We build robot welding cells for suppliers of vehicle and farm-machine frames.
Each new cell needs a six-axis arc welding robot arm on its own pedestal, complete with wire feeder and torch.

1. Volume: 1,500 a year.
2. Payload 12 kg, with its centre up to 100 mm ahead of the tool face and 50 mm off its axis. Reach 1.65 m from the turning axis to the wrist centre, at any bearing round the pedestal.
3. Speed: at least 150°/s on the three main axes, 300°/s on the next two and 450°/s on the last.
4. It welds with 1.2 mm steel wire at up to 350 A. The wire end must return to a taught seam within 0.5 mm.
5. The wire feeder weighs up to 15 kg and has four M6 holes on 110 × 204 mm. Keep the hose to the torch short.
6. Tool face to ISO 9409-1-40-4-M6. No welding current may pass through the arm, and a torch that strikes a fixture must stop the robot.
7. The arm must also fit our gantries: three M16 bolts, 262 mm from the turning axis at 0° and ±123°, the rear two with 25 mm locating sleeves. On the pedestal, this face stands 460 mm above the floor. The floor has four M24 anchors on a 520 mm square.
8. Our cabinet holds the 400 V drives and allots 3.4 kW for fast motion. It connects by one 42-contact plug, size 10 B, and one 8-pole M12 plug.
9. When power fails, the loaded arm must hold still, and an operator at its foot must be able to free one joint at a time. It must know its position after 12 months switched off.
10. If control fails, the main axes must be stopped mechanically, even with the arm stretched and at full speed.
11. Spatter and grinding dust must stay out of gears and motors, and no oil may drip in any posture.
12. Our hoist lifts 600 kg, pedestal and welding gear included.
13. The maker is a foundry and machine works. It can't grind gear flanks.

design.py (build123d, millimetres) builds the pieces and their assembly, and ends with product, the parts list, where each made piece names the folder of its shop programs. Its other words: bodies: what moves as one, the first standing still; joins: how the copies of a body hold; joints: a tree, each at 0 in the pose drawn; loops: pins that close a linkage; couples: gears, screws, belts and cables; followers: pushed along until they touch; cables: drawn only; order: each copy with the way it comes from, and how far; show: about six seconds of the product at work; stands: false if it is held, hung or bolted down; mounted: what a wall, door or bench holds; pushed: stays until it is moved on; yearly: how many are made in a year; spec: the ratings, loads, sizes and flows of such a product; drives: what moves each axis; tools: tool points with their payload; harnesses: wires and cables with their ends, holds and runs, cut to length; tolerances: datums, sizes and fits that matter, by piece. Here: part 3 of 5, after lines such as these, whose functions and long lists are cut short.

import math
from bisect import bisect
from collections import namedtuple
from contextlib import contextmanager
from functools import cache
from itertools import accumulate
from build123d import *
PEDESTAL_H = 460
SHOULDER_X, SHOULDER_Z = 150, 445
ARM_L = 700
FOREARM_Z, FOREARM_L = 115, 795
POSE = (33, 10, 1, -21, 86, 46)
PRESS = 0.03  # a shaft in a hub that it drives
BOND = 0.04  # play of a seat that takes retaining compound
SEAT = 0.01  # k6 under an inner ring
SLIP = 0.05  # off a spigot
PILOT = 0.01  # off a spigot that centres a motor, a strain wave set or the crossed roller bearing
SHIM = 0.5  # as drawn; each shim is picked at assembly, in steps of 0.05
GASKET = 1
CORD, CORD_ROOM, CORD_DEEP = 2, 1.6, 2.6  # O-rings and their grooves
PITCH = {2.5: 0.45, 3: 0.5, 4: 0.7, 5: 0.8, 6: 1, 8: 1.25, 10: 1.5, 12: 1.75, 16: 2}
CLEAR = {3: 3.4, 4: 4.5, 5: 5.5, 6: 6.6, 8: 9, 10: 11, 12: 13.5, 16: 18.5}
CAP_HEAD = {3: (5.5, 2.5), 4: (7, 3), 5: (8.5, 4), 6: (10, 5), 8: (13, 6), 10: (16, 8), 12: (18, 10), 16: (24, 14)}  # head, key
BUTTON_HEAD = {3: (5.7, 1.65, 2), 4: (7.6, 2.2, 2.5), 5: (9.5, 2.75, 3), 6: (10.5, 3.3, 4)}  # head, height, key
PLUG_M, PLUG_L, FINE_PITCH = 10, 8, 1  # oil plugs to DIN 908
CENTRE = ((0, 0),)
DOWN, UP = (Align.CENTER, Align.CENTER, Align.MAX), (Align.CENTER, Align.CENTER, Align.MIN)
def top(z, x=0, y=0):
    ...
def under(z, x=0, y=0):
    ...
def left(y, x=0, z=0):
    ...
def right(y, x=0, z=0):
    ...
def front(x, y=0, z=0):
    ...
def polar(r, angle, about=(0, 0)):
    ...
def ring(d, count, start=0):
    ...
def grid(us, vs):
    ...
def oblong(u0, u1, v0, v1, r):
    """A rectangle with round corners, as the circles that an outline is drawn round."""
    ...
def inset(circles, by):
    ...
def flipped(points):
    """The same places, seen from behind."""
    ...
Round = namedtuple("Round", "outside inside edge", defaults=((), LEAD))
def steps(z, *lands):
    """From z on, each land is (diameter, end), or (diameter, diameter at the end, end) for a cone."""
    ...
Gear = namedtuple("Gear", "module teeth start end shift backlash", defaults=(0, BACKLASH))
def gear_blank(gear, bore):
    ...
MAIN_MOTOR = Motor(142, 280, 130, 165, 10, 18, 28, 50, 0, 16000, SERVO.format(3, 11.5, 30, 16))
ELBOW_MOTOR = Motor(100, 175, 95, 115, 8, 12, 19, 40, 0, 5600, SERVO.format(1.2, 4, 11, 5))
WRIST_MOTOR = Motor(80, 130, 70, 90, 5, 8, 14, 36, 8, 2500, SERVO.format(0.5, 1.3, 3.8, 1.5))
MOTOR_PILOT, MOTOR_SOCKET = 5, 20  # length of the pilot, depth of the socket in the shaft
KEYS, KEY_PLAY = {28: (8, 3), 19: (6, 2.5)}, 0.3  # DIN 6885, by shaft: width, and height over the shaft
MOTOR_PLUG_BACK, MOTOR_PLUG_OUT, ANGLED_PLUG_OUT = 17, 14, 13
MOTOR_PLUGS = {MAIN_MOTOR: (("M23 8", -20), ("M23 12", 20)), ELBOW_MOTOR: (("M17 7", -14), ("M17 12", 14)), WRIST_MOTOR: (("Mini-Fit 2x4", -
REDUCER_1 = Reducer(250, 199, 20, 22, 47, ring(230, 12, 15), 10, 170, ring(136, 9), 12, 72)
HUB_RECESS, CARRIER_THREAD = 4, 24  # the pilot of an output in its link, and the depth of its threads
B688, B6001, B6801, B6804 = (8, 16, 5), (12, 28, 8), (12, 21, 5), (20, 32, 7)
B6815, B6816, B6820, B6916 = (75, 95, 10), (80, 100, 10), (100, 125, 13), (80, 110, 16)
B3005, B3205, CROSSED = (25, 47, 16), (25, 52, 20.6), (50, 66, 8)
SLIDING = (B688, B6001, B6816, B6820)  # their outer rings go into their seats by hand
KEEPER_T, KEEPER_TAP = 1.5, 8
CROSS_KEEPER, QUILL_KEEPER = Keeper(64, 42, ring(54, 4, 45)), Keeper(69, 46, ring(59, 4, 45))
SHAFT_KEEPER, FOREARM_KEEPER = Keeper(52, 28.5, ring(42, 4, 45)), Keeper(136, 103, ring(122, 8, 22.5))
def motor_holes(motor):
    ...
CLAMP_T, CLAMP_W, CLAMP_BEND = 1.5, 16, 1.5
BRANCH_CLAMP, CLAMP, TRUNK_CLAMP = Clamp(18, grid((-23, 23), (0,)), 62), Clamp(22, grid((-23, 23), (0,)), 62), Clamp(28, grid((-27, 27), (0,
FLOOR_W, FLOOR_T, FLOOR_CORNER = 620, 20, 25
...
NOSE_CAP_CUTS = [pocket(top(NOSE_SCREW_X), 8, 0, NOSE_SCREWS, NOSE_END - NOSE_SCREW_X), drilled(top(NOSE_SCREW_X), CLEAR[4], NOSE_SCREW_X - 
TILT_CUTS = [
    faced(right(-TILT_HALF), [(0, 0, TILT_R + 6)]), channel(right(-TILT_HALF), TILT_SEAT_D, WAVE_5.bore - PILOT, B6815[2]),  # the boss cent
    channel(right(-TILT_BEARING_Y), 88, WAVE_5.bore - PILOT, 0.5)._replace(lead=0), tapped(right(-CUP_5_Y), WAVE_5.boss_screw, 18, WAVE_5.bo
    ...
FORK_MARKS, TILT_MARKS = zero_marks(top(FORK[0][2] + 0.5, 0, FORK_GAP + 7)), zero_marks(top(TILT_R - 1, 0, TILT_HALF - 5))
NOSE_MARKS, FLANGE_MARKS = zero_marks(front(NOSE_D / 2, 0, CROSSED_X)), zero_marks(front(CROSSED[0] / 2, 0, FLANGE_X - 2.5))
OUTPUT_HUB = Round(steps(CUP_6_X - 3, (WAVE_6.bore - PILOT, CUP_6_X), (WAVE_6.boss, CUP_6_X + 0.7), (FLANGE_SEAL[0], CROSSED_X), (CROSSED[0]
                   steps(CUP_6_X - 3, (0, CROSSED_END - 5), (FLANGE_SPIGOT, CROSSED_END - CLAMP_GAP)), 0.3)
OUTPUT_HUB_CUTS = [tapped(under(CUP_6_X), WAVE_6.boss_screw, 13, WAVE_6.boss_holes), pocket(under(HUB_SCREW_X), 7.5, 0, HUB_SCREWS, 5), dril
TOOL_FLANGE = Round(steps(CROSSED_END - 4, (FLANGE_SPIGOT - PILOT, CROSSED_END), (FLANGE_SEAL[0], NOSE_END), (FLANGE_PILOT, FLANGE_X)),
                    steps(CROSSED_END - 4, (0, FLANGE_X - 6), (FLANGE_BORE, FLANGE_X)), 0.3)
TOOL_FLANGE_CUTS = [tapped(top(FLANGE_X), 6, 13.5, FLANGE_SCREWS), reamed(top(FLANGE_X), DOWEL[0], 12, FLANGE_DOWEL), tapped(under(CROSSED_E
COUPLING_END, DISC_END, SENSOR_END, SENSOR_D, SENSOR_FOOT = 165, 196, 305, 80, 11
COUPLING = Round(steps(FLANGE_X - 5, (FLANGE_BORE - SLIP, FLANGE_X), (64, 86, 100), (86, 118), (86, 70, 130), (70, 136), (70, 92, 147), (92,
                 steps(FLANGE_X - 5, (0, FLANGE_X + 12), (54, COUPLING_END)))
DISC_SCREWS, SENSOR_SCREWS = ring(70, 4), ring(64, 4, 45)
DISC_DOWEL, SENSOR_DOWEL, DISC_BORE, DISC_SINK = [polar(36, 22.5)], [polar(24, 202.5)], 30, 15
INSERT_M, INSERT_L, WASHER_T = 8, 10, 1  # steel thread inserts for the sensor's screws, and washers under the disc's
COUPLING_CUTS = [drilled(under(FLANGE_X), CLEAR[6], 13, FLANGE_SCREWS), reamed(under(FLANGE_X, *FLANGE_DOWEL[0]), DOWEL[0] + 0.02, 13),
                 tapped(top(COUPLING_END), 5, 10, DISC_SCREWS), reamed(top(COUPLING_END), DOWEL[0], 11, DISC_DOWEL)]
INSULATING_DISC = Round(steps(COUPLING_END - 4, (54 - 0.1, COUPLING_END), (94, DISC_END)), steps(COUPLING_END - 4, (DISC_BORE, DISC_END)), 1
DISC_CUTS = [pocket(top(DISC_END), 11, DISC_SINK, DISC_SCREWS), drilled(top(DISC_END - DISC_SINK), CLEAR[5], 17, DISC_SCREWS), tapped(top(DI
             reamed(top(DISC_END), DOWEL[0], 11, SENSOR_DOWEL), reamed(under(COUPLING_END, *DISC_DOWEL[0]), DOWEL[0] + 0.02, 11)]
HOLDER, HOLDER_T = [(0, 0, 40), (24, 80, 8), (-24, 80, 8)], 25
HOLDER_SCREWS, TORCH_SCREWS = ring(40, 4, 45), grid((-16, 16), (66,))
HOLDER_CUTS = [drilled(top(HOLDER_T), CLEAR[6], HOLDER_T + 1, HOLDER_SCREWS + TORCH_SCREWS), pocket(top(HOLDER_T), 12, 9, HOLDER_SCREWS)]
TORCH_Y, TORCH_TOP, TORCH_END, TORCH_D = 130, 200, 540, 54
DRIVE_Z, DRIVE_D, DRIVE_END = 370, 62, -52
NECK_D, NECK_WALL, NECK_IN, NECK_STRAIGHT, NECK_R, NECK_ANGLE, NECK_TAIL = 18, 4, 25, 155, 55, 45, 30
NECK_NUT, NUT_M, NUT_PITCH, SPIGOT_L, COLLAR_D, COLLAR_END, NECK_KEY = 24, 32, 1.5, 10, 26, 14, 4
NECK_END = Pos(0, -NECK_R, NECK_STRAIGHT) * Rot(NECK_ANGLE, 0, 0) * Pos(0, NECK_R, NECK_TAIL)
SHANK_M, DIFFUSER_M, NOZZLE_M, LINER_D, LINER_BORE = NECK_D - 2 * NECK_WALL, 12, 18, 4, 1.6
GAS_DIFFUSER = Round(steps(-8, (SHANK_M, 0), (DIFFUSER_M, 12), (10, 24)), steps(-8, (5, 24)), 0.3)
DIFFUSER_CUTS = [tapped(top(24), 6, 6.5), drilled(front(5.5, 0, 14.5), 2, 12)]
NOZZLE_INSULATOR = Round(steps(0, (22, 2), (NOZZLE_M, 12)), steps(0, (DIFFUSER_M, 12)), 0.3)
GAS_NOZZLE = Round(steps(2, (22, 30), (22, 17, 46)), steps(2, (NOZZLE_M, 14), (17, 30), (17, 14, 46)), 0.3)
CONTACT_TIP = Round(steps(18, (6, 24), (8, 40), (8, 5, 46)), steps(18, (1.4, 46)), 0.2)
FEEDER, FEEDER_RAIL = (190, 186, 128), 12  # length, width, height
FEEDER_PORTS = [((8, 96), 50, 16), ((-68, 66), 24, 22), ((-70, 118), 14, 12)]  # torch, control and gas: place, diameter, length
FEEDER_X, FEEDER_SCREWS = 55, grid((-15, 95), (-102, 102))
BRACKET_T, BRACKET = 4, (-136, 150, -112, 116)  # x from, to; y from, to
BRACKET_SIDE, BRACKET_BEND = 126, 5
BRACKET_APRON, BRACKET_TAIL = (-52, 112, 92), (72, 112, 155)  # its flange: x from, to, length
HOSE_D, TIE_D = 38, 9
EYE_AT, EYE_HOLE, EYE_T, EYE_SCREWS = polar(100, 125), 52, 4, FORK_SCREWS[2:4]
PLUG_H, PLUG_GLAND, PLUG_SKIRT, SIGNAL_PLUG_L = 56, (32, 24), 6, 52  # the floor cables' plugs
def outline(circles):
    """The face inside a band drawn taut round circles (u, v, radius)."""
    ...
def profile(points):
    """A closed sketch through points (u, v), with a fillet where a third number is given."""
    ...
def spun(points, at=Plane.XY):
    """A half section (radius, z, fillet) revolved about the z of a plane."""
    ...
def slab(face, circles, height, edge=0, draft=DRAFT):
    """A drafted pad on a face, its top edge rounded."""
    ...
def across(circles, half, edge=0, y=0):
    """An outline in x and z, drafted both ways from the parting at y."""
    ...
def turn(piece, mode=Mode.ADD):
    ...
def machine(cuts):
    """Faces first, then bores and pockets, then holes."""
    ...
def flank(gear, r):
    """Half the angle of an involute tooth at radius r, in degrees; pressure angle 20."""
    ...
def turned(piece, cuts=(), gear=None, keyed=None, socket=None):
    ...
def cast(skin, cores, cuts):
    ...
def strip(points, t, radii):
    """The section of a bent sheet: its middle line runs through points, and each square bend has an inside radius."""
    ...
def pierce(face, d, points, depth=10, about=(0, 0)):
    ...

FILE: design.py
@cache
def wrist_cover_skin():
    with BuildPart() as skin:
        loft([top(z) * outline(circles) for z, circles in ((-1.5, FORK), (5, inset(FORK, 0.4)), (WRIST_COVER_H, WRIST_DOME))], ruled=True)
        fillet(skin.faces().sort_by(Axis.Z)[-1].edges(), 16)
        add(slab(top(WRIST_COVER_H - 1), [(0, 0, 15)], 4, 1, 45))
        add(wrist_cover_hollow(), mode=Mode.SUBTRACT)
    return skin.part


def wrist_cover_hollow():
    with BuildPart() as hollow:
        loft([top(-1.5) * outline(inset(FORK, WRIST_COVER_RIM)), top(WRIST_COVER_H - WRIST_COVER_WALL) * outline(WRIST_DOME_IN)])
        fillet(hollow.faces().sort_by(Axis.Z)[-1].edges(), 3)
    return hollow.part


def make_wrist_cover():
    return cast(wrist_cover_skin(), [], WRIST_COVER_CUTS)


@cache
def tilt_housing_skin():
    with BuildPart() as skin:
        add(across([(0, 0, TILT_R)], TILT_HALF + 2))
        add(spun([(0, TILT_BACK - 6.5), (CAP_D / 2, TILT_BACK - 4), (40, -20), (NOSE_D / 2, 20), (NOSE_D / 2, TILT_FRONT + 1.5), (0, TILT_FRONT + 5.5)], front(0)))
    return skin.part


@cache
def tilt_housing_cores():
    with BuildPart() as core:
        add(spun([(0, TILT_BACK - 32), (19, TILT_BACK - 30), (19, 19), (8, 19), (8, 38), (0, 38)], front(0)))
        add(spun([(0, NOSE_FLOOR + 2), (32, NOSE_FLOOR + 2, 3), (33, TILT_FRONT + 40), (0, TILT_FRONT + 43)], front(0)))
        add(across(oblong(-21, 17, -44, 44, 14), MITRE_BACK - 2, 5))
        add(slab(left(0), [(0, 0, 21.5)], TILT_HALF + 25))
    return [core.part]


def make_tilt_housing():
    return cast(tilt_housing_skin(), tilt_housing_cores(), TILT_CUTS + TILT_MARKS)


# ================================================================ moulded hoods
@cache
def rear_hood_body(wall=0):
    """z = 0 is the rim; with a wall, the room inside."""
    with BuildPart() as shell:
        add(slab(top(0), inset(flipped(CASE), 0.5 + wall), HOOD_L + HOOD_WALL - wall, draft=1))
        split(bisect_by=HOOD_CHEEK.offset(-wall), keep=Keep.BOTTOM)
        end, cheek = shell.faces().sort_by(Axis.Z)[-1].edges(), shell.faces().filter_by(HOOD_CHEEK)[0].edges()
        fillet(end + (cheek - end).sort_by(Axis.Y), 12 - wall)
    return shell.part


def make_rear_hood():
    with BuildPart() as hood:
        add(rear_hood_body())
        add(rear_hood_body(HOOD_WALL), mode=Mode.SUBTRACT)
        pierce(top(HOOD_L), 6, flipped(HOOD_POSTS))
    return hood.part


@cache
def side_hood_body(wall=0):
    return slab(top(0), [(x, -z, r - wall) for x, z, r in WEB], SIDE_HOOD_L - wall, 10 - wall, 1)


def side_hood_notch():
    """The way in for motor 3's cable"""
    return Solid.extrude(right(-20) * outline([(OUTLET_AT[0], -20, OUTLET_D / 2 + 6), (*OUTLET_AT, OUTLET_D / 2)]), (0, -50, 0))


def side_hood_bosses():
    return [slab(under(SIDE_HOOD_L - HOOD_WALL + 1, *p), [(0, 0, 5.5)], SIDE_HOOD_L - HOOD_WALL + 1 - ELBOW_MOTOR.length, draft=3) for p in SIDE_HOOD_SCREWS]


def make_side_hood():
    with BuildPart() as hood:
        add(side_hood_body())
        add(side_hood_body(HOOD_WALL), mode=Mode.SUBTRACT)
        add(side_hood_notch(), mode=Mode.SUBTRACT)
        add(side_hood_bosses())
        pierce(top(SIDE_HOOD_L), 6, SIDE_HOOD_SCREWS)
    return hood.part


# ================================================================ plates and sheet
def make_floor_plate():
    with BuildPart() as plate:
        with BuildSketch():
            RectangleRounded(FLOOR_W, FLOOR_W, FLOOR_CORNER)
            Circle(TOP_HOLE / 2, mode=Mode.SUBTRACT)
            with Locations(*ANCHORS):
                Circle(ANCHOR_D / 2, mode=Mode.SUBTRACT)
        extrude(amount=FLOOR_T)
        machine(FLOOR_CUTS)
    return plate.part


def make_column():
    with BuildPart() as column:
        Cylinder(COLUMN_D / 2, COLUMN_H, align=UP)
        Hole(COLUMN_D / 2 - COLUMN_T)
    return column.part


def make_top_plate():
    with BuildPart() as plate:
        with BuildSketch() as sketch:
            RegularPolygon(TOP_FLATS / 2, 8, major_radius=False, rotation=22.5)
            fillet(sketch.vertices(), FLOOR_CORNER)
            Circle(TOP_HOLE / 2, mode=Mode.SUBTRACT)
        extrude(amount=TOP_T)
        machine(TOP_CUTS)
    return plate.part


def make_adapter_plate():
    with BuildPart() as plate:
        extrude(outline(ADAPTER), ADAPTER_T, (0, 0, -1))
        Hole(ADAPTER_HOLE / 2)
        machine(ADAPTER_CUTS)
    return plate.part


def make_bottom_plate():
    with BuildPart() as plate:
        Cylinder(BOTTOM_D / 2, BOTTOM_T, align=UP)
        pierce(Plane.XY, 6, BOTTOM_SCREWS)
    return plate.part


def keeper_ring(keeper):
    with BuildPart() as plate:
        Cylinder(keeper.od / 2, KEEPER_T, align=UP)
        Hole(keeper.bore / 2)
        pierce(Plane.XY, CLEAR[4], keeper.holes)
    return plate.part


def make_forearm_keeper():
    return keeper_ring(FOREARM_KEEPER)


def make_shaft_keeper():
    return keeper_ring(SHAFT_KEEPER)


def make_quill_keeper():
    return keeper_ring(QUILL_KEEPER)


def make_cross_keeper():
    return keeper_ring(CROSS_KEEPER)


def make_stop_dog():
    with BuildPart() as dog:
        extrude(outline(DOG), DOG_T, (0, 0, 1))
        machine(DOG_CUTS)
    return dog.part


def make_hose_eye():
    with BuildPart() as eye:
        extrude(outline([(*EYE_AT, EYE_HOLE / 2 + 6), *((*p, 9) for p in EYE_SCREWS)]), EYE_T, (0, 0, 1))
        pierce(Plane.XY, EYE_HOLE, [EYE_AT])
        pierce(Plane.XY, CLEAR[6], EYE_SCREWS)
    return eye.part

def make_connector_plate():
    with BuildPart() as plate:
        with BuildSketch():
            add(outline(PLATE))
            for at, size in ((POWER_AT, POWER_CUT), (HATCH_AT, HATCH_CUT)):
                with Locations(at):
                    RectangleRounded(*size, 2, mode=Mode.SUBTRACT)
        extrude(amount=PLATE_T)
        pierce(Plane.XY, 6, PLATE_SCREWS)
        pierce(Plane.XY, SIGNAL_D + 0.3, [SIGNAL_AT])
        pierce(Plane.XY, BUTTON_D + 0.6, BUTTONS)
        pierce(Plane.XY, CLEAR[3], GUARD_SCREWS, about=GUARD_AT)
        pierce(Plane.XY, CLEAR[4], SHELF_SCREWS)
        machine(PLATE_CUTS)
    return plate.part


def gasket(outer, windows, holes, t=GASKET):
    with BuildPart() as sheet:
        with BuildSketch():
            add(outline(outer))
            add([outline(w) for w in windows], mode=Mode.SUBTRACT)
        extrude(amount=t)
        for d, points in holes:
            pierce(Plane.XY, d, points)
    return sheet.part


def make_plate_gasket():
    return gasket(PLATE, [BOX_MOUTH], [(5.5, PLATE_SCREWS)])


def make_gear_gasket():
    return gasket(CASE, [GEAR_ROOM, [(*DUCT_AT, DUCT_D / 2)]], [(5.5, CASE_SCREWS), (6.5, CASE_DOWELS)])


def make_hood_gasket():
    return gasket(flipped(CASE), [inset(flipped(CASE), 6)], [], FOAM_T)


def make_wrist_gasket():
    return gasket(FORK, [inset(FORK, WRIST_COVER_RIM)], [(4.2, WRIST_COVER_SCREWS)])


def make_hatch_gasket():
    (w, h), (cut_w, cut_h) = HATCH, HATCH_CUT
    return gasket(oblong(-w / 2, w / 2, -h / 2, h / 2, 8), [oblong(-cut_w / 2, cut_w / 2, -cut_h / 2, cut_h / 2, 2)], [(4.2, HATCH_SCREWS)])


def make_button_gasket():  # its holes grip the buttons
    return gasket(oblong(-GUARD_W / 2, GUARD_W / 2, -11, 11, 3), [], [(3.1, GUARD_SCREWS), (BUTTON_D - 0.4, [(u - GUARD_AT[0], 0) for u, _ in BUTTONS])])


def make_inlet_grommet():
    """A horseshoe that closes the elbow's inlet round the harness"""
    r, gap = INLET_D / 2 + 0.5, CLAMP.bundle / 2 + 1.5
    side = [(gap, 3, gap - 0.5), (gap, -19, 1.5), (r, -12.5, 15), (r, r, r - 0.5)]
    with BuildPart() as grommet:
        extrude(profile(side + flipped(side)[::-1]), GROMMET_T, (0, 0, 1))
    return grommet.part


def make_deck_grommet():
    """A horseshoe round the harness; the driver closes its gap"""
    with BuildPart() as grommet:
        with BuildSketch() as sketch:
            Circle(DECK_HOLE / 2 + 0.5)
            Circle(TRUNK_CLAMP.bundle / 2, mode=Mode.SUBTRACT)
            Rectangle(DECK_HOLE, DRIVER_W, align=(Align.MAX, Align.CENTER), mode=Mode.SUBTRACT)
            fillet(sketch.vertices().filter_by_position(Axis.X, -DECK_HOLE, 0), 1.5)
        extrude(amount=DECK_TOP - DECK_HOLE_Z)
    return grommet.part


def make_harness_driver():
    t, leg = DRIVER_T, -(TRUNK_CLAMP.bundle + DRIVER_T) / 2
    line = [(DRIVER_FOOT, DECK_TOP + t / 2), (leg, DECK_TOP + t / 2), (leg, DRIVER_Z + t / 2), (-DRIVER_R - TRUNK_CLAMP.length / 2, DRIVER_Z + t / 2)]
    with BuildPart() as driver:
        extrude(Plane.XZ * strip(line, t, (t, t)), DRIVER_W / 2, both=True)
        machine(DRIVER_CUTS)
    return driver.part


def make_elbow_lid():
    with BuildPart() as lid:
        extrude(outline(LID), LID_T, (0, 0, 1))
        pierce(Plane.XY, CLEAR[4], LID_SCREWS)
    return lid.part


def make_lid_gasket():
    return gasket(LID, [HAND_HOLE], [(4.2, LID_SCREWS)])


def make_battery_hatch():
    with BuildPart() as hatch:
        with BuildSketch():
            RectangleRounded(*HATCH, 8)
        extrude(amount=HATCH_T)
        pierce(Plane.XY, CLEAR[4], HATCH_SCREWS)
        pierce(Plane.XY, CLEAR[3], BATTERY_SCREWS)
    return hatch.part


def make_button_guard():
    half, t = (GUARD_H - GUARD_T) / 2, GUARD_T
    with BuildPart() as guard:
        extrude(Plane.YZ * strip([(-half, GUARD_OUT), (-half, t / 2), (half, t / 2), (half, GUARD_OUT)], t, (t, t)), GUARD_W / 2, both=True)
        pierce(Plane.XY, BUTTON_D + 1, [(u - GUARD_AT[0], 0) for u, _ in BUTTONS])
        pierce(Plane.XY, CLEAR[3], GUARD_SCREWS)
    return guard.part


def make_board_shelf():
    t = SHELF_T
    with BuildPart() as shelf:
        extrude(Plane.YZ * strip([(t / 2, SHELF_LIP), (t / 2, t / 2), (SHELF_L, t / 2)], t, (t,)), SHELF_W / 2, both=True)
        pierce(Plane.XY, CLEAR[3], MEASURE_SCREWS, about=(0, MEASURE_AT))
        machine(SHELF_CUTS)
    return shelf.part


def saddle(clamp):
    t, leg, end = CLAMP_T, (clamp.bundle + CLAMP_T) / 2, clamp.length / 2
    crown = clamp.bundle / 2 - t
    with BuildPart() as part:
        line = [(-end, t / 2), (-leg, t / 2), (-leg, clamp.bundle + t / 2), (leg, clamp.bundle + t / 2), (leg, t / 2), (end, t / 2)]
        extrude(Plane.XZ * strip(line, t, (CLAMP_BEND, crown, crown, CLAMP_BEND)), CLAMP_W / 2, both=True)
        pierce(Plane.XY, 7, clamp.holes)
    return part.part


def make_harness_clamp():
    return saddle(CLAMP)


def make_branch_clamp():
    return saddle(BRANCH_CLAMP)


def make_trunk_clamp():
    return saddle(TRUNK_CLAMP)


def guide(length):
    half, t = (GUIDE_W - GUIDE_T) / 2, GUIDE_T
    with BuildPart() as part:
        extrude(Plane.XZ * strip([(-half, GUIDE_OUT), (-half, t / 2), (half, t / 2), (half, GUIDE_OUT)], t, (GUIDE_BEND, GUIDE_BEND)), length / 2, both=True)
        pierce(Plane.XY, CLEAR[6], ARM_PAD_SCREWS)
    return part.part


def make_long_hose_guide():
    return guide(GUIDE_L)


def make_short_hose_guide():
    return guide(SHORT_GUIDE_L)


def make_feeder_bracket():
    t, (x0, x1, y0, y1) = BRACKET_T, BRACKET
    with BuildPart() as bracket:
        with Locations(((x0 + x1) / 2, (y0 + y1) / 2)):
            Box(x1 - x0, y1 - y0, t, align=UP)
        for a, b, length in (BRACKET_APRON, BRACKET_TAIL):
            extrude(Plane.YZ.offset(a) * strip([(y1, t / 2), (BRACKET_SIDE, t / 2), (BRACKET_SIDE, t / 2 - length)], t, (BRACKET_BEND,)), b - a, (1, 0, 0))
        pierce(Plane.XY, CLEAR[8], grid(PADS_X, PAD_SCREWS_Y))
        pierce(Plane.XY, CLEAR[6], FEEDER_SCREWS)
    return bracket.part


def board(size, holes):
    with BuildPart() as laminate:
        with BuildSketch():
            RectangleRounded(*size, BOARD_CORNER)
        extrude(amount=BOARD_T)
        pierce(Plane.XY, 3.2, holes)
    return laminate.part


def make_measurement_board():
    return board(MEASURE_BOARD, MEASURE_SCREWS)


def make_brake_board():
    return board(BRAKE_BOARD, GUARD_SCREWS)


# ================================================================ gears
def make_axis_1_pinion():
    return turned(gear_blank(PINION_1, MAIN_MOTOR.shaft - PRESS), gear=PINION_1, keyed=(MAIN_MOTOR, KEY_PLAY))


def make_axis_1_wheel():
    return turned(gear_blank(WHEEL_1, CENTRE_GEAR_D), gear=WHEEL_1)


def make_axis_4_pinion():
    return turned(AXIS_4_PINION, gear=PINION_4)


def make_lay_wheel():
    return turned(gear_blank(LAY_WHEEL, LAY_BORE), gear=LAY_WHEEL)


def make_lay_shaft():
    return turned(LAY_SHAFT, gear=LAY_PINION)


def make_axis_4_wheel():
    return turned(AXIS_4_WHEEL, WHEEL_4_CUTS, WHEEL_4)


def make_scissor_wheel():
    return turned(SCISSOR_WHEEL, SCISSOR_CUTS, SCISSOR)


def make_scissor_spring():
    """Flat wire, bent on edge; it is drawn wound up."""
    with BuildPart() as spring:
        with BuildSketch(Plane.XZ.rotated((0, 0, SPRING_END))), Locations((SPRING_R, SPRING_T / 2)):
            Rectangle(SPRING_W, SPRING_T)
        revolve(axis=Axis.Z, revolution_arc=360 - 2 * SPRING_END)
        pierce(Plane.XY, SPRING_EYE_D, [polar(SPRING_R, a) for a in (SPRING_EYE, -SPRING_EYE)])
    return spring.part


def make_axis_5_pinion():
    return turned(gear_blank(PINION_5, WRIST_MOTOR.shaft - PRESS), gear=PINION_5)


def make_axis_5_wheel():
    return turned(gear_blank(WHEEL_5, WHEEL_5_BORE), gear=WHEEL_5)


def make_cheek_gear():
    return turned(gear_blank(CHEEK_GEAR, GEAR_BORE), gear=CHEEK_GEAR)


def make_axis_5_idler():
    return turned(gear_blank(IDLER_5, B6001[1] + BOND), gear=IDLER_5)


def make_axis_6_idler():
    return turned(gear_blank(IDLER_6, B6001[1] + BOND), gear=IDLER_6)


def mitre_gap(hand):
    """One tooth gap, about +x at the heel: an involute on the back cone with a round root, which winds in toward the apex."""
    m, spur = MITRE_MODULE, Gear(MITRE_MODULE, MITRE_TEETH * math.sqrt(2), 0, 0)
    heights = [-0.85 * m + 2.05 * m * k / 5 for k in range(6)]
    side = [polar(MITRE_CONE + h, 180 / spur.teeth - flank(spur, MITRE_CONE + h) + MITRE_PLAY, (-MITRE_CONE, 0)) for h in heights]
    ray, sections = Vector(1, 0, 1).normalized(), []
    for f in (0.6, 0.725, 0.85, 0.975, 1.1):
        rise, fall = ([(f * u, way * f * v, 0) for u, v in side] for way in (1, -1))
        gap = Wire([Edge.make_spline(rise), Edge.make_line(rise[-1], fall[-1]), Edge.make_spline(fall), Edge.make_three_point_arc(rise[0], (-1.2 * f * m, 0, 0), fall[0])])
        wind = hand * math.degrees(math.sqrt(2) * math.tan(math.radians(MITRE_SPIRAL)) * math.log(f))
        sections.append(Rot(0, 0, wind) * (Plane(ray * (MITRE_CONE * f), (1, 0, -1), ray) * gap))
    return Solid.make_loft(sections)


def make_mitre_gear(hand):
    """Bought in lapped pairs; hand is 1 for the left, -1 for the right."""
    with BuildPart() as gear:
        turn(MITRE)
        gap = mitre_gap(hand)
        add([Rot(0, 0, 360 * (k + 0.5) / MITRE_TEETH) * gap for k in range(MITRE_TEETH)], mode=Mode.SUBTRACT)
    return gear.part


# ================================================================ turned and milled pieces
def make_guide_sleeve():
    return turned(GUIDE_SLEEVE)


def make_cable_tube():
    return turned(CABLE_TUBE, TUBE_CUTS)


def make_stop_pin():
    return turned(STOP_PIN)


def make_hood_post():
    return turned(HOOD_POST, HOOD_POST_CUTS)


def make_shaft_5():
    return turned(SHAFT_5, SHAFT_5_CUTS, socket=SOCKET_5)


def make_shaft_6():
    return turned(SHAFT_6, SHAFT_6_CUTS, socket=SOCKET_6)


def make_quill():
    return turned(QUILL, gear=QUILL_SPLINE)


def make_stub():
    return turned(STUB, gear=STUB_SPLINE)


def make_cross_shaft():
    return turned(CROSS_SHAFT)


def make_idler_pin():
    return turned(IDLER_PIN)


def make_drive_trunnion():
    return turned(DRIVE_TRUNNION, DRIVE_TRUNNION_CUTS)


def make_support_trunnion():
    return turned(SUPPORT_TRUNNION, TRUNNION_CUTS)


def make_bearing_plate():
    return turned(BEARING_PLATE, BEARING_PLATE_CUTS)


def make_wave_shaft_5():
    return turned(WAVE_SHAFT_5)


def make_hub_shaft():
    return turned(HUB_SHAFT, gear=HUB_SPLINE)


def make_tilt_spindle():
    return turned(TILT_SPINDLE, socket=SPINDLE_SOCKET)


def make_wave_shaft_6():
    return turned(WAVE_SHAFT_6)


def make_tilt_cap():
    return turned(TILT_CAP, TILT_CAP_CUTS)


def make_bearing_nose():
    return turned(BEARING_NOSE, BEARING_NOSE_CUTS + NOSE_MARKS)


def make_nose_cap():
    return turned(NOSE_CAP, NOSE_CAP_CUTS)


def make_output_hub():
    return turned(OUTPUT_HUB, OUTPUT_HUB_CUTS)


def make_tool_flange():
    return turned(TOOL_FLANGE, TOOL_FLANGE_CUTS + FLANGE_MARKS)


def make_coupling():
    return turned(COUPLING, COUPLING_CUTS)


def make_insulating_disc():
    return turned(INSULATING_DISC, DISC_CUTS)


def make_torch_holder():
    with BuildPart() as holder:
        extrude(outline(HOLDER), HOLDER_T, (0, 0, 1))
        machine(HOLDER_CUTS)
    return holder.part


# ================================================================ bought parts
@cache
def make_cap_screw(m, length):
    head, key = CAP_HEAD[m]
    with BuildPart() as screw:
        turn(Round(steps(-length, (m, 0), (head, m)), (), 0.06 * m))
        with BuildSketch(top(m)):
            RegularPolygon(key / 2, 6, major_radius=False)
        extrude(amount=-0.55 * m, mode=Mode.SUBTRACT)
    return screw.part


@cache
def make_button_screw(m, length):
    head, high, key = BUTTON_HEAD[m]
    with BuildPart() as screw:
        turn(Round(steps(-length, (m, 0), (head, 0.15 * high), (head, 0.85 * head, 0.55 * high), (0.85 * head, 0.5 * head, high)), (), 0.05))
        with BuildSketch(top(high)):
            RegularPolygon(key / 2, 6, major_radius=False)
        extrude(amount=-0.6 * high, mode=Mode.SUBTRACT)
    return screw.part


def hexagon(flats, high, bore=0, shank=None):
    with BuildPart() as part:
        with BuildSketch():
            RegularPolygon(flats / 2, 6, major_radius=False)
        extrude(amount=high)
        if bore:
            Hole(bore / 2)
        if shank:
            Cylinder(shank[0] / 2, shank[1], align=DOWN)
    return part.part


def make_foot_bolt():
    return hexagon(24, 10, shank=(16, 75))


def make_levelling_screw():
    return hexagon(24, 10, shank=(16, JACK_L))


def make_foot_washer():
    return turned(Round(steps(0, (30, 3)), steps(0, (17, 3)), 0.2))


def make_washer():
    return turned(Round(steps(0, (10, WASHER_T)), steps(0, (5.3, WASHER_T)), 0))


def make_thread_insert():
    return turned(Round(steps(-INSERT_L, (INSERT_M, 0)), steps(-INSERT_L, (5, 0)), 0.3))


def make_standoff():
    return hexagon(5.5, STANDOFF, 3)


def make_feeder_nut():
    return hexagon(10, 5.2, 6) + turned(Round(steps(5.2, (9.4, 8, 7)), steps(5.2, (6, 7)), 0))


def make_clinch_nut():
    return turned(Round(steps(-0.9, (CLINCH_D, 0), (7.9, 2)), steps(-0.9, (4, 2)), 0))


def make_socket_nut():
    return hexagon(19, 3, SIGNAL_D)


def socketed(piece, flats, depth):
    with BuildPart() as part:
        turn(piece)
        with BuildSketch(top(piece.outside[-1][1])):
            RegularPolygon(flats / 2, 6, major_radius=False)
        extrude(amount=-depth, mode=Mode.SUBTRACT)
    return part.part


def make_oil_plug():
    return socketed(Round(steps(-PLUG_L, (PLUG_M, 0), (14, 3)), (), 0.4), 5, 4)


def make_drain_plug():
    return socketed(Round(steps(-DRAIN_PLUG_L, (DRAIN_M, 0))), 6, 5)


def make_keeper_screw():
    return socketed(Round(steps(-8, (4, 0), (9.4, 0.8), (7.6, 4, 2.2)), (), 0.1), 2.5, 1.3)


def make_set_screw():
    return socketed(Round(steps(-SET_SCREW_L, (8, 0))), 4, 4)


def make_dog_pivot():
    return socketed(Round(steps(-DOG_PIVOT_IN - DOG_THREAD, (DOG_M, -DOG_PIVOT_IN), (DOG_PIVOT - SLIP, DOG_T + 1), (30, DOG_T + 15)), (), 0.4), 10, 8)


def make_stop_buffer():
    return turned(Round(steps(-STOP_BUFFER_STUD, (STOP_BUFFER_M, 0), (STOP_BUFFER_D, STOP_BUFFER_L)), (), 1))


def make_dowel(d, length):
    return turned(Round(steps(0, (d, length)), (), 0.1 * d))


def make_spring_pin(d, length):
    with BuildPart() as pin:
        turn(Round(steps(0, (d + 0.08, length)), steps(0, (0.6 * d, length)), 0.05 * d))
        Box(d, 0.1 * d, length, align=(Align.MIN, Align.CENTER, Align.MIN), mode=Mode.SUBTRACT)
    return pin.part


def raceway(size, d):
    """The groove of the balls; it is drawn where they alone hold one of the rings."""
    middle, half, floor = size[2] / 2, size[2] / 5, d - 0.15 * (size[1] - size[0])
    return [(d, middle - half), (d, floor, middle), (floor, d, middle + half)] * (size in (*SLIDING, B6815))


@cache
def make_inner_ring(size):
    bore, outside, width = size
    land = bore + 0.32 * (outside - bore)
    return turned(Round(steps(0, *raceway(size, land), (land, width)), steps(0, (bore, width)), 0.2))


@cache
def make_outer_ring(size):
    """With the balls and the seals, which stand back from the ring's faces."""
    bore, outside, width = size
    race, shoulder = bore + 0.32 * (outside - bore) + 0.04, outside - 0.3 * (outside - bore)
    return turned(Round(steps(0, (outside + SEAT * (size not in (*SLIDING, B6815, CROSSED)), width)), steps(0, (shoulder, 0.4), *raceway(size, race), (race, width - 0.4), (shoulder, width)), 0.15))


def make_shim(bore, outside):
    return turned(Round(steps(0, (outside, SHIM)), steps(0, (bore + 0.1, SHIM)), 0))


def make_circlip(clip):
    """As it sits in its groove, with its gap toward -y."""
    r, lugs = clip.groove / 2, grid((-clip.gap, clip.gap), (-clip.groove / 2,))
    with BuildPart() as circlip:
        with BuildSketch():
            with Locations((0, 0.2 * clip.back)):
                Circle(r + 0.8 * clip.back)
            with Locations(*lugs):
                Rectangle(clip.gap, 2 * clip.lug)
            Circle(r + clip.lug, mode=Mode.INTERSECT)
            Circle(r, mode=Mode.SUBTRACT)
            Rectangle(clip.gap, 2 * r, align=(Align.CENTER, Align.MAX), mode=Mode.SUBTRACT)
        extrude(amount=clip.t)
        pierce(Plane.XY, 0.4 * clip.lug, lugs, about=(0, -0.35 * clip.lug))
    return circlip.part


def make_wave_spring():
    """At its working height, between the seat's floor and the bearing's outer ring."""
    bore, outside, t = WAVE_SPRING
    middle = (WAVE_SPRING_H - t) / 2
    rims = [Edge.make_spline([(*polar(d / 2, a), middle + polar(middle, WAVE_SPRING_WAVES * a)[0]) for a in range(0, 360, 9)], periodic=True) for d in (bore, outside)]
    with BuildPart() as spring:
        extrude(Face.make_surface_from_curves(*rims), t, (0, 0, 1))
    return spring.part


def make_lip_seal(size):
    bore, outside, width = ((size[0] - SLIP) / 2, size[1] / 2, size[2])
    wall, lip = (1.5, 2) if outside - bore > 4 else (0.75, 1)
    with BuildPart() as seal:
        add(spun([(bore + lip / 2, 0), (outside, 0), (outside, width), (outside - wall, width), (outside - wall, wall), (bore + lip, wall), (bore + lip, 0.85 * width), (bore, 0.85 * width), (bore, 0.6 * width)]))
    return seal.part


def make_o_ring(bore):
    """As it lies squeezed in its groove."""
    with BuildPart() as seal:
        Torus((bore + CORD_ROOM) / 2, CORD / 2)
    return seal.part

def make_grommet(hole, bundle):
    return turned(Round(steps(-8, (hole + 2.2, 0), (hole + 3, 2)), steps(-8, (bundle, 2))))


def make_hose_bush():
    return turned(Round(steps(-EYE_T - 5, (EYE_HOLE + 0.6, 0), (EYE_HOLE + 6, 5)), steps(-EYE_T - 5, (HOSE_D + 2, 5)), 2))


def make_needle_bearing():
    """The drawn cup, with its needles and seals between the two lips."""
    bore, outside, length = NEEDLES
    return turned(Round(steps(0, (outside + PRESS, length)), steps(0, (bore + 1, 1), (bore + 0.03, length - 1), (bore + 1, length)), 0.3))


def make_damper():
    return turned(Round(steps(-DAMPER_STUD, (DAMPER_M, 0), (DAMPER_D, DAMPER_L)), (), 1))


def make_arm_buffer():
    return turned(Round(steps(0, (BUFFER_D, BUFFER_H - 5), (BUFFER_D, BUFFER_D - 6, BUFFER_H)), steps(0, (CLEAR[8], BUFFER_SEAT), (19, BUFFER_H))))


def motor_inside(motor):
    """Diameters of the room and of the rotor, and where winding, brake and resolver begin and end"""
    z = [-motor.length * f for f in (0.1, 0.58, 0.62, 0.76, 0.84, 0.92)]
    return 0.86 * motor.side, 0.5 * motor.side, z


@cache
def make_motor_case(motor):
    half, box = motor.side / 2, 2 * MOTOR_PLUG_BACK
    room, _, z = motor_inside(motor)
    with BuildPart() as case:
        for start, end, w, corner in ((0, motor.flange, half, 6), (motor.flange, motor.length - box, half - 2, 0.45 * half), (motor.length - box, motor.length, half, 0.45 * half)):
            with BuildSketch(top(-start)):
                RectangleRounded(2 * w, 2 * w, corner)
            extrude(amount=start - end)
        fillet(case.faces().sort_by(Axis.Z)[0].edges(), 0.1 * half)
        with Locations(top(-motor.flange)), Locations(*motor_holes(motor)):
            Cylinder(CAP_HEAD[motor.screw][0] / 2 + 2, motor.length, align=DOWN, mode=Mode.SUBTRACT)
        pierce(Plane.XY, CLEAR[motor.screw], motor_holes(motor), motor.flange)
        Cylinder((motor.pilot - PILOT) / 2, MOTOR_PILOT, align=UP)
        for (_, x), mouth in zip(MOTOR_PLUGS[motor], ((18.4, 18, 10), (16.3, 12, 7.3))):
            with Locations(left(half - 1, x, MOTOR_PLUG_BACK - motor.length)):
                if motor is MAIN_MOTOR:
                    Cylinder(11.5, MOTOR_PLUG_OUT + 1, align=UP)  # M23 receptacle
                elif motor is ELBOW_MOTOR:
                    Cylinder(8, ANGLED_PLUG_OUT + 1, align=UP)  # angled M17 receptacle, facing the flange
                    with Locations((0, 0, ANGLED_PLUG_OUT + 1)):
                        Cylinder(8.5, box - 8, rotation=(90, 0, 0))
                else:
                    Box(22, box - 8, MOTOR_PLUG_OUT + 1, align=UP)  # header, facing the flange
                    with Locations((0, 4 - MOTOR_PLUG_BACK, MOTOR_PLUG_OUT / 2 + 1)):
                        Box(*mouth, mode=Mode.SUBTRACT)
        turn(Round(steps(z[5] - 2, (room, z[4]), (motor.shaft + SLIP, z[3] - 2), (room, z[0] + 1), (motor.shaft + SLIP, MOTOR_PILOT + 1))), Mode.SUBTRACT)
        if motor is MAIN_MOTOR:  # the end cover's screws
            corners = ring(motor.side - 22, 4, 45)
            pierce(under(-motor.length), 11, corners, 5)
            add([spot * make_cap_screw(5, 12) for spot in spread(under(5 - motor.length).location, corners)])
        if motor is ELBOW_MOTOR:
            pierce(top(-motor.length), 5, [p[::-1] for p in SIDE_HOOD_SCREWS], 9)
    return case.part


@cache
def make_motor_rotor(motor):
    _, rotor, z = motor_inside(motor)
    bore = steps(z[5], (0, motor.reach - MOTOR_SOCKET), (motor.socket, motor.reach)) if motor.socket else ()
    return turned(Round(steps(z[5], (motor.shaft, z[3] - 1.95), (motor.shaft + 6, z[1]), (rotor, z[0] - 4), (motor.shaft + 6, z[0] + 0.95), (motor.shaft, motor.reach)), bore),
                  keyed=motor.shaft in KEYS and (motor, 0))


@cache
def make_motor_insert(motor, k):
    """0 the wound stator, 1 the brake, 2 the resolver."""
    room, rotor, z = motor_inside(motor)
    return turned(Round(steps(z[2 * k + 1], (room, z[2 * k])), steps(z[2 * k + 1], ((rotor + 1.5, motor.shaft + 7, motor.shaft + 1)[k], z[2 * k]))))


def reducer_races(unit, play=0):
    """The carrier's outline, with the two main bearings that hold it in the case."""
    race = unit.pilot - 10
    return [(unit.hub - SLIP + play, 6 - unit.back - play), (race + play, 16 - unit.back + play), (unit.hub - SLIP + play, unit.out - 28 - play), (race + play, unit.out - 18 + play)]


def make_reducer_case(unit):
    end = unit.out - 7
    with BuildPart() as case:
        turn(Round(steps(-unit.back, (unit.pilot - SLIP, 0), (unit.od, unit.flange), (unit.pilot, end)), steps(-unit.back, *reducer_races(unit, SLIP), (unit.hub, end)), 0.02))
        pierce(Plane.XY, CLEAR[unit.screw], unit.holes, unit.flange)
    return case.part


def make_reducer_carrier(unit):
    bore = steps(-unit.back, (unit.bore, unit.out)) if unit is REDUCER_1 else steps(-unit.back, (unit.bore, 2), (0, unit.out))
    with BuildPart() as carrier:
        turn(Round(steps(-unit.back, *reducer_races(unit), (unit.hub - SLIP, unit.out)), bore))
        pierce(top(unit.out), unit.hub_screw, unit.hub_holes, CARRIER_THREAD)
        if unit is REDUCER_1:
            pierce(top(-unit.back), CENTRE_GEAR_D + 7 + SLIP, CENTRE, 15)
    return carrier.part


def make_reducer_1_centre_gear():
    """In the frame's heights."""
    start, end = REDUCER_1_Z + REDUCER_1.back - 14.95, CENTRE_BEARING_Z + B6816[2] - 0.5
    return turned(Round(steps(start, (CENTRE_GEAR_D + 7, WHEEL_1.start), (CENTRE_GEAR_D + 2 * PRESS, CENTRE_BEARING_Z), (B6816[0] + SEAT, end)), steps(start, (REDUCER_1.bore, end)), 0.3))


def make_input_gear(motor, unit, distance):
    """On the motor's shaft; distance is from the motor's flange to the reducer's seat."""
    start = MOTOR_PILOT + 2
    return turned(Round(steps(start, (unit.bore - 1, distance)), steps(start, (motor.shaft - PRESS, motor.reach), (0, distance))), keyed=(motor, KEY_PLAY))


def make_circular_spline(wave):
    with BuildPart() as spline:
        start, pilot = (-3, [(wave.pilot - PILOT, 0)]) if wave.pilot else (0, [])
        turn(Round(steps(start, *pilot, (wave.od - PILOT, wave.width)), steps(start, (1.002 * wave.pd, wave.width)), 0.3))
        pierce(Plane.XY, CLEAR[wave.screw], wave.holes, wave.width)
    return spline.part


def make_flexspline(wave):
    r, t, low, boss = 0.4965 * wave.pd, 0.012 * wave.pd, -wave.cup, wave.boss / 2
    with BuildPart() as cup:
        add(spun([(wave.bore / 2, low), (boss, low), (boss, low + t / 2), (r - t / 2, low + t / 2, 3), (r - t / 2, -t), (r, 0), (r, wave.width), (r - 1.5 * t, wave.width),
                  (r - 1.5 * t, low + 1.5 * t, 2.3), (boss, low + 1.5 * t), (boss, low + wave.boss_t), (wave.bore / 2, low + wave.boss_t)]))
        pierce(top(low), CLEAR[wave.boss_screw], wave.boss_holes)
    return cup.part


def make_wave_generator(wave):
    end = wave.width + wave.hub_out
    return turned(Round(steps(0, (0.955 * wave.pd, wave.width - 0.3), (wave.hub, end)), steps(0, (wave.shaft, end)), 0.3))


def make_brake_button():
    with BuildPart() as button:
        Box(13, 13, STANDOFF, align=DOWN)
        turn(Round(steps(-1, (BUTTON_D, 11)), (), 1))
    return button.part


def make_battery():
    with BuildPart() as pack:
        with BuildSketch():
            RectangleRounded(*BATTERY[:2], 5)
        extrude(amount=-BATTERY[2])
        pierce(Plane.XY, 3, BATTERY_SCREWS, 6)
    return pack.part


def make_power_socket():
    with BuildPart() as housing:
        with BuildSketch():
            RectangleRounded(93, 43, 4)
        extrude(amount=4)
        with BuildSketch():
            RectangleRounded(*POWER_BODY, 4)
        extrude(amount=POWER_H)
        Box(*POWER_INSERT, 3 * POWER_H, mode=Mode.SUBTRACT)
        pierce(Plane.XY, CLEAR[4], POWER_SCREWS)
    return housing.part


def make_power_insert():
    with BuildPart() as insert:
        with Locations((0, 0, -PLATE_T)):
            Box(*POWER_INSERT, POWER_H, align=UP)
        with Locations((0, 0, POWER_H - PLATE_T)), GridLocations(7, 4.8, 7, 6):
            Hole(1.2, 8)
    return insert.part


def make_power_plug():
    """A hood with its gland below; its skirt latches on the socket."""
    with BuildPart() as hood:
        with BuildSketch(top(POWER_H - PLUG_SKIRT)):
            RectangleRounded(79, 49, 7)
        extrude(amount=PLUG_H + PLUG_SKIRT)
        fillet(hood.faces().sort_by(Axis.Z)[-1].edges(), 6)
        with Locations(right(-20, 0, POWER_H + PLUG_H / 2)):
            Cylinder(PLUG_GLAND[0] / 2, PLUG_GLAND[1], align=UP)
        with BuildSketch(top(POWER_H)):
            RectangleRounded(*POWER_BODY, 4)
        extrude(amount=-PLUG_SKIRT, mode=Mode.SUBTRACT)
    return hood.part


def make_signal_plug():
    return turned(Round(steps(5, (16, 18), (20, SIGNAL_PLUG_L - 8), (20, 12, SIGNAL_PLUG_L)), steps(5, (12, SIGNAL_H), (0, SIGNAL_PLUG_L))))


def make_signal_socket():
    with BuildPart() as socket:
        turn(Round(steps(-SIGNAL_IN, (SIGNAL_D, 0), (20, 4), (12, SIGNAL_H))))
        pierce(top(SIGNAL_H), 1, ring(5.5, 8), 6)
    return socket.part


def make_shock_sensor():
    with BuildPart() as sensor:
        turn(Round(steps(DISC_END - 4, (DISC_BORE - SLIP, DISC_END), (SENSOR_D, 238), (SENSOR_D - 5, 246), (SENSOR_D, 282), (SENSOR_D, 56, SENSOR_END)), (), 1))
        pierce(top(SENSOR_END), 10, SENSOR_SCREWS, SENSOR_END - DISC_END - SENSOR_FOOT)
        pierce(top(DISC_END), CLEAR[5], SENSOR_SCREWS, SENSOR_FOOT)
        pierce(top(SENSOR_END), 6, HOLDER_SCREWS, 12)
        pierce(top(DISC_END), DOWEL[0] + 0.02, SENSOR_DOWEL, 11)
    return sensor.part


def make_torch_drive():
    """Push-pull torch body: hose union, feed rollers, cross motor, and the socket for the neck."""
    seat_z = SENSOR_END + HOLDER_T
    with BuildPart() as torch:
        extrude(Plane.YZ * outline([(58, seat_z + 12, 12), (TORCH_Y + 14, seat_z + 12, 12), (TORCH_Y + 4, 468, 16), (80, 458, 16), (58, 400, 12)]), 35, both=True)
        chamfer(torch.faces().filter_by(Axis.X).edges(), 4)
        add(spun([(0, TORCH_TOP), (23, TORCH_TOP), (23, 236), (31, 240), (31, 262), (25, 266), (25, 284), (31, 288), (31, 304), (TORCH_D / 2, 310), (TORCH_D / 2, 506), (33, 510), (33, TORCH_END, 5), (0, TORCH_END)], top(0, 0, TORCH_Y)))
        with Locations(right(50, 0, DRIVE_Z)):
            Cylinder(DRIVE_D / 2, 50 - DRIVE_END, align=UP)
        pierce(top(seat_z), 6, TORCH_SCREWS, 14)
        with Locations((0, TORCH_Y, TORCH_END)):
            Cylinder(NUT_M / 2, SPIGOT_L, align=UP)
            with Locations((0, NECK_D / 2, SPIGOT_L)):
                Box(NECK_KEY, 7, NECK_KEY + 1, align=DOWN, mode=Mode.SUBTRACT)
        pierce(top(TORCH_END), NECK_D, [(0, TORCH_Y)], NECK_IN + 2)
        pierce(top(TORCH_END), 8, [(0, TORCH_Y)], TORCH_END - TORCH_TOP)
    return torch.part


def make_torch_motor_cap():
    with BuildPart() as cap:
        add(spun([(0, 0), (DRIVE_D / 2 + 4, 0), (DRIVE_D / 2 + 4, 24, 10), (0, 24)]))
    return cap.part


def neck_tube(d, bore, start, beyond=0):
    """Along the neck, which is bent toward -y."""
    with BuildPart() as neck:
        with BuildLine(Plane.YZ):
            Line((0, start), (0, NECK_STRAIGHT))
            JernArc((0, NECK_STRAIGHT), (0, 1), NECK_R, NECK_ANGLE)
            PolarLine(polar(NECK_R, NECK_ANGLE, (-NECK_R, NECK_STRAIGHT)), NECK_TAIL + beyond, 90 + NECK_ANGLE)
        with BuildSketch(top(start)):
            Circle(d / 2)
            Circle(bore / 2, mode=Mode.SUBTRACT)
        sweep()
    return neck.part


def make_torch_neck():
    """A copper tube that carries the current; the wire liner and the gas pass through it."""
    with BuildPart() as neck:
        add(neck_tube(NECK_D, SHANK_M, -NECK_IN))
        turn(Round(steps(SPIGOT_L, (COLLAR_D, COLLAR_END)), steps(SPIGOT_L, (NECK_D - 2, COLLAR_END)), 0))
        with Locations((0, NECK_D / 2, SPIGOT_L)):
            Box(NECK_KEY - SLIP, 6, NECK_KEY, align=DOWN)
    return neck.part


def make_gas_diffuser():
    return turned(GAS_DIFFUSER, DIFFUSER_CUTS)


def make_nozzle_insulator():
    return turned(NOZZLE_INSULATOR)


def make_gas_nozzle():
    return turned(GAS_NOZZLE)


def make_contact_tip():
    return turned(CONTACT_TIP)


def make_neck_liner():
    """It leads the wire to the contact tip; the gas passes the flats of its nipple"""
    with BuildPart() as liner:
        with BuildSketch(top(-NECK_IN)):
            Rectangle(14, LINER_D + 0.4)
            Circle(LINER_BORE / 2, mode=Mode.SUBTRACT)
        extrude(amount=-2)
        add(neck_tube(LINER_D, LINER_BORE, -NECK_IN, CONTACT_TIP.outside[0][1]))
    return liner.part


def make_neck_sleeve():  # it insulates the live neck, from inside the nut to the nozzle's insulator
    return neck_tube(NECK_D + 2, NECK_D, COLLAR_END)


def make_neck_lock_nut():
    return turned(Round(steps(1, (44, 16), (44, 28, NECK_NUT)), steps(1, (NUT_M, SPIGOT_L + 1), (COLLAR_D + 1, COLLAR_END), (NECK_D + 2.2, NECK_NUT))))


def make_wire_feeder():
    """z = 0 is the underside of its two insulating rails."""
    length, width, height = FEEDER
    with BuildPart() as feeder:
        with Locations((FEEDER_X, 0, FEEDER_RAIL)):
            Box(length, width, height, align=UP)
        fillet(feeder.edges(), 6)
        with BuildSketch(left(width / 2, FEEDER_X, FEEDER_RAIL + height / 2)):  # the door over the feed rolls
            RectangleRounded(length - 30, height - 26, 6)
        extrude(amount=3)
        with Locations(left(width / 2, FEEDER_X + 10, FEEDER_RAIL + 44)):
            Cylinder(11, 11, align=UP)
        with BuildSketch(front(FEEDER_X + length / 2, 0, FEEDER_RAIL + height / 2)):
            RectangleRounded(width - 18, height - 18, 4)
        extrude(amount=-6, mode=Mode.SUBTRACT)
        for (y, z), d, out in FEEDER_PORTS:
            with Locations(front(FEEDER_X + length / 2 - 6, y, z)):
                Cylinder(d / 2, out + 6, align=UP)
        with Locations(*{(x, 0) for x, _ in FEEDER_SCREWS}):
            Box(24, width + 36, FEEDER_RAIL, align=UP)
        pierce(Plane.XY, CLEAR[6], FEEDER_SCREWS, FEEDER_RAIL)
    return feeder.part


BASE = Pos(0, 0, PEDESTAL_H) * Rot(0, 0, 180)
FRAME = BASE * Rot(0, 0, POSE[0])
ARM = FRAME * Pos(SHOULDER_X, 0, SHOULDER_Z) * Rot(0, POSE[1], 0)
ELBOW = ARM * Pos(0, 0, ARM_L) * Rot(0, POSE[2], 0)
WRIST = ELBOW * Pos(FOREARM_L, 0, FOREARM_Z) * Rot(POSE[3], 0, 0)
TILT = WRIST * Rot(0, POSE[4], 0)


def on(link, face, spin=0):
    return link * face.location * Rot(0, 0, spin)


def spread(place, points, z=0):
    return [place * Pos(u, v, z) for u, v in points]


def point(place, *p):
    return [round(v, 4) for v in (place * Pos(*(p or (0, 0, 0)))).position]


def way(place, *v):
    return [round(c, 8) for c in ((place * Pos(*(v or (0, 0, 1)))).position - place.position).normalized()]


def meshed(gear, at, mate, mate_at, mate_angle):
    """The angle at which a gear stands in mesh with its mate."""
    line = math.degrees(math.atan2(at[1] - mate_at[1], at[0] - mate_at[0]))
    return line + 180 + (180 - (mate_angle - line) * mate.teeth) / gear.teeth


FLIP, INWARD = Rot(180, 0, 0), (0, 0, -1)
# These screws come pre-coated; those of reducers and strain wave sets are class 12.9
LOCKED = {"Cap": ((3, 16), (4, 12), (5, 12), (5, 16), (5, 20), (5, 25), (6, 16), (6, 20), (8, 20)), "Button": ((3, 10), (5, 8))}
FOREARM = on(WRIST, front(-FOREARM_L))
TOOL = on(TILT, front(0), POSE[5])
AT_NECK = TOOL * Pos(0, TORCH_Y, TORCH_END)
TORCH_HEAD = AT_NECK * NECK_END

# ================================================================ the list of pieces
ORANGE, BLACK = "#f4570f paint", "#262322 paint"
S235, CASE_STEEL, SHAFT_STEEL, A356, ALUMINIUM = "mild steel S235", "case-hardening steel 16MnCr5", "alloy steel 42CrMo4", "aluminium A356", "aluminium 6061-T6"
MADE = [
    (S235, BLACK, "Floor plate", "Column", "Top plate", "Adapter plate"),
    ("ductile iron", ORANGE, "Base", "Frame", "Lower arm", "Forearm"),
    (A356, ORANGE, "Elbow housing", "Gear cover", "Wrist fork", "Wrist cover", "Tilt housing"),
    (ALUMINIUM, ORANGE, "Tilt cap", "Bearing nose", "Nose cap"),
    (ALUMINIUM, "aluminium", "Drive trunnion", "Support trunnion", "Bearing plate", "Hood post", "Torch holder"),
    (ALUMINIUM, "#c8643c anodised aluminium", "Coupling"),
    ("PC-ABS", "#f4570f plastic", "Rear hood", "Side hood"),
    ("phenolic laminate", "black plastic", "Insulating disc"),
    ("rubber NBR", "black rubber", "Plate gasket", "Gear gasket", "Wrist gasket", "Hatch gasket", "Button gasket", "Lid gasket", "Inlet grommet", "Deck grommet"),
    ("foam", "black rubber", "Hood gasket"),
    ("steel DC01", ORANGE, "Connector plate", "Battery hatch", "Button guard", "Short hose guide", "Elbow lid"),
    ("steel DC01", "zinc steel", "Bottom plate", "Board shelf", "Branch clamp", "Harness clamp", "Trunk clamp", "Long hose guide"),
    ("aluminium 5052-H32", "aluminium", "Feeder bracket"),
    (SHAFT_STEEL, ORANGE, "Stop dog"),
    (S235, "zinc steel", "Harness driver"),
    ("steel C45", "zinc steel", "Guide sleeve"),
    ("steel C45", "blackened steel", "Cable tube"),
    (SHAFT_STEEL, "zinc steel", "Stop pin"),
    ("steel DC01", BLACK, "Hose eye"),
    (CASE_STEEL, "steel", "Axis 1 pinion", "Axis 1 wheel", "Axis 4 pinion", "Lay wheel", "Lay shaft", "Axis 4 wheel", "Axis 5 pinion", "Axis 5 wheel",
     "Cheek gear", "Axis 5 idler", "Axis 6 idler", "Scissor wheel"),
    ("spring steel", "blackened steel", "Scissor spring"),
    ("steel DC01", "steel", "Forearm keeper", "Shaft keeper", "Quill keeper", "Cross keeper"),
    (SHAFT_STEEL, "steel", "Shaft 5", "Shaft 6", "Quill", "Stub", "Cross shaft", "Idler pin", "Wave shaft 5", "Hub shaft", "Tilt spindle", "Wave shaft 6", "Output hub", "Tool flange"),
    ("FR4", "green plastic", "Measurement board", "Brake board")]
pieces = {name: {"folder": name.lower().replace(" ", "_"), "material": material, "finish": finish} for material, finish, *names in MADE for name in names}
places, bodies, joins, joints, couples, order = {}, {"base": []}, [], [], [], []
benches = [order]


def buy(name, what, finish="steel", grams=None, **more):
    pieces[name] = {"bought": what, "finish": finish, **({"grams": round(grams)} if grams else {}), **more}
    return name


def threads(m, points, z, length, male=False, pitch=None):
    return [{"male": male, "d": m, "pitch": pitch or PITCH[m], "from": [u, v, z], "to": [u, v, z + length]} for u, v in points]


def stand(name, body, place):
    places.setdefault(name, []).append(place)
    bodies.setdefault(body, []).append(f"{name}-{len(places[name])}")
    return bodies[body][-1]


def step(copies, place, side=(0, 0, 1), travel=120, lead=0):
    benches[-1].append({"put": copies, "from": way(place, *side), "travel": travel, **({"lead": lead, "at": point(place)} if lead else {})})


def put(name, body, where, side=(0, 0, 1), travel=120, **joined):
    """Copies of a piece go in from a side, given along their own axes; press=copy and the like join them."""
    where = where if isinstance(where, list) else [where]
    copies = [stand(name, body, place) for place in where]
    step(copies, where[0], side, travel)
    joins.extend([copy, other, kind] for copy in copies for kind, other in joined.items())
    return copies[-1]


def from_beside(name, body, place, points, z, lift, side=None):
    """Fasteners under an overhang come in from the side, and then go down their holes."""
    for at, spot in zip(points, spread(place, points, z)):
        path = [[round(length * c, 2) for c in way(place, *toward)] for length, toward in ((lift, (0, 0, 1)), (300, (*(side or at), 0)))]
        benches[-1].append({"put": [stand(name, body, spot)], "path": path})


@contextmanager
def bench(name, place, side=(0, 0, 1), travel=200, lead=0, path=()):
    """What is built aside, and then goes in as one; with a lead, it turns as it goes; a path lists its moves (length, way) from its place outward."""
    benches.append([])
    yield
    group = {"group": name, "steps": benches.pop()}
    benches[-1].append(group)
    if path:
        benches[-1].append({"put": ["@" + name], "path": [[round(length * c, 4) for c in way(place, *toward)] for length, toward in path]})
    else:
        step(["@" + name], place, side, travel, lead)


def screws(m, length, body, place, points, z=0, head="Cap", travel=60):
    name = f"{head} screw M{m}x{length}" + ", thread lock" * ((m, length) in LOCKED[head])
    pieces[name] = {"bought": f"{'ISO4762' if head == 'Cap' else 'ISO7380'} M{m}x{length}"}
    put(name, body, spread(place, points, z), travel=travel)


def keep(name, keeper, body, place):
    put(name, body, place)
    screw = buy("Keeper screw", "flanged button head screw ISO 7380-2, M4 x 8, with thread lock", grams=1, threads=threads(4, CENTRE, 0, -8, True))
    put(screw, body, spread(place, keeper.holes, KEEPER_T), travel=60)


def shim(bore, outside, body, place):
    put(buy(f"Shim {bore}x{outside}", f"shim ring {bore} x {outside} x {SHIM}, picked from a set of 0.1 to 1", material="spring steel"), body, place)


def circlip(clip, body, place, shaft):
    what = f"shaft circlip DIN 471 {clip.shaft} x {clip.t}, groove {clip.groove} x {clip.slot}"
    put(buy(f"Circlip {clip.shaft}", what, "blackened steel", material="spring steel"), body, place, travel=40, snap=shaft)


def mitre(hand, body, place, shaft, travel=120):
    shim(MITRE_BORE, 28, body, place * Pos(0, 0, MITRE_BACK) * FLIP)
    what = f"spiral mitre gear, module {MITRE_MODULE}, {MITRE_TEETH} teeth, {hand} hand, bore {MITRE_BORE}, case-hardened, from a lapped pair"
    return put(buy(f"Mitre gear, {hand} hand", what, material=CASE_STEEL), body, place, INWARD, travel, press=shaft)


def pins(d, length, body, where, into):
    kind, standard = ("Dowel", "ISO2338") if (d, length) == DOWEL else ("Spring pin", "slotted spring pin, ISO 8752,")
    put(buy(f"{kind} {d}x{length}", f"{standard} {d}x{length}"), body, where, travel=40, press=into)


OUTER_BONDED = ("press", "glue")  # where nothing else keeps a ring from walking out of its seat
OUTER_SLIDES = ("press", None)  # the bearing is pressed on its shaft on the bench, and no force passes its balls as it goes in
INNER_SLIDES = (None, "press")  # the bearing is pressed into its housing; its journal goes in by hand, and a shoulder preloads it
BEARINGS = {B688: "688", B6001: "6001", B6801: "6801", B6804: "6804", B6815: "6815", B6816: "6816", B6820: "6820", B6916: "6916", B3005: "3005", B3205: "3205", CROSSED: "CRBS508"}


def bearing(size, place, inner, outer, side=(0, 0, 1), travel=120, by=("press", "press")):
    """inner and outer: the body of each ring, and the copy that it sits on; by: its join, or None if it slides or is clamped."""
    kind = "sealed, greased " * (size in (B3205, B6815, B6816, B6820)) + ("crossed roller" if size is CROSSED else "double-row angular contact ball" if size in (B3005, B3205) else "ball")
    what = f"{kind} bearing {BEARINGS[size]}, {size[0]} x {size[1]} x {size[2]}" + ", clearance C3" * (size is B6815)
    rings = [stand(buy(f"Bearing {BEARINGS[size]} {which} ring", what, material="bearing steel"), body, place) for which, (body, _) in (("inner", inner), ("outer", outer))]
    step(rings, place, side, travel)
    joins.extend([copy, mate, kind] for copy, (_, mate), kind in zip(rings, (inner, outer), by) if kind)


def lip_seal(size, body, place, into, side=(0, 0, 1)):
    label = "x".join(map(str, size))
    put(buy(f"Lip seal {label}", f"rotary shaft seal {label}, type AS, FKM", "black rubber", material="rubber FKM"), body, place, side, 150, press=into)


def o_ring(bore, body, face, groove=CORD_DEEP, side=INWARD, travel=120):
    """A ring that seals a pilot is greased and stretched over it, and goes in with it."""
    put(buy(f"O-ring {bore}x{CORD}", f"O-ring {bore} x {CORD}, NBR", "black rubber", material="rubber NBR"), body, face * Pos(0, 0, -groove / 2), side, travel)


def oil_plugs(body, place, points=CENTRE):
    put(buy("Oil plug", "magnetic screw plug M10 x 1 with sealing ring, DIN 908", "zinc steel", 8, threads=threads(PLUG_M, CENTRE, 0, -PLUG_L, True, FINE_PITCH)),
        body, spread(place, points), travel=40)


def motor(kind, unit, body, rotor_body, place):
    """The five parts of a bought servo motor; gives its case and its rotor."""
    shares = (("case", 0.22, ORANGE), ("stator", 0.4, "copper"), ("brake", 0.12, "blackened steel"), ("resolver", 0.03, "brass"), ("rotor", 0.23, "steel"))
    copies = [stand(buy(f"{kind} motor {part}", unit.name, finish, share * unit.grams), rotor_body if part == "rotor" else body, place) for part, share, finish in shares]
    step(copies, place, INWARD)
    return [copies[0], copies[-1]]


def reducer(number, unit, what, grams, place, case_body, carrier_body):
    return [stand(buy(f"Reducer {number} case", what, "blackened steel", 0.38 * grams), case_body, place),
            stand(buy(f"Reducer {number} carrier", what, "steel", 0.58 * grams, threads=threads(unit.hub_screw, unit.hub_holes, unit.out, -CARRIER_THREAD)), carrier_body, place)]
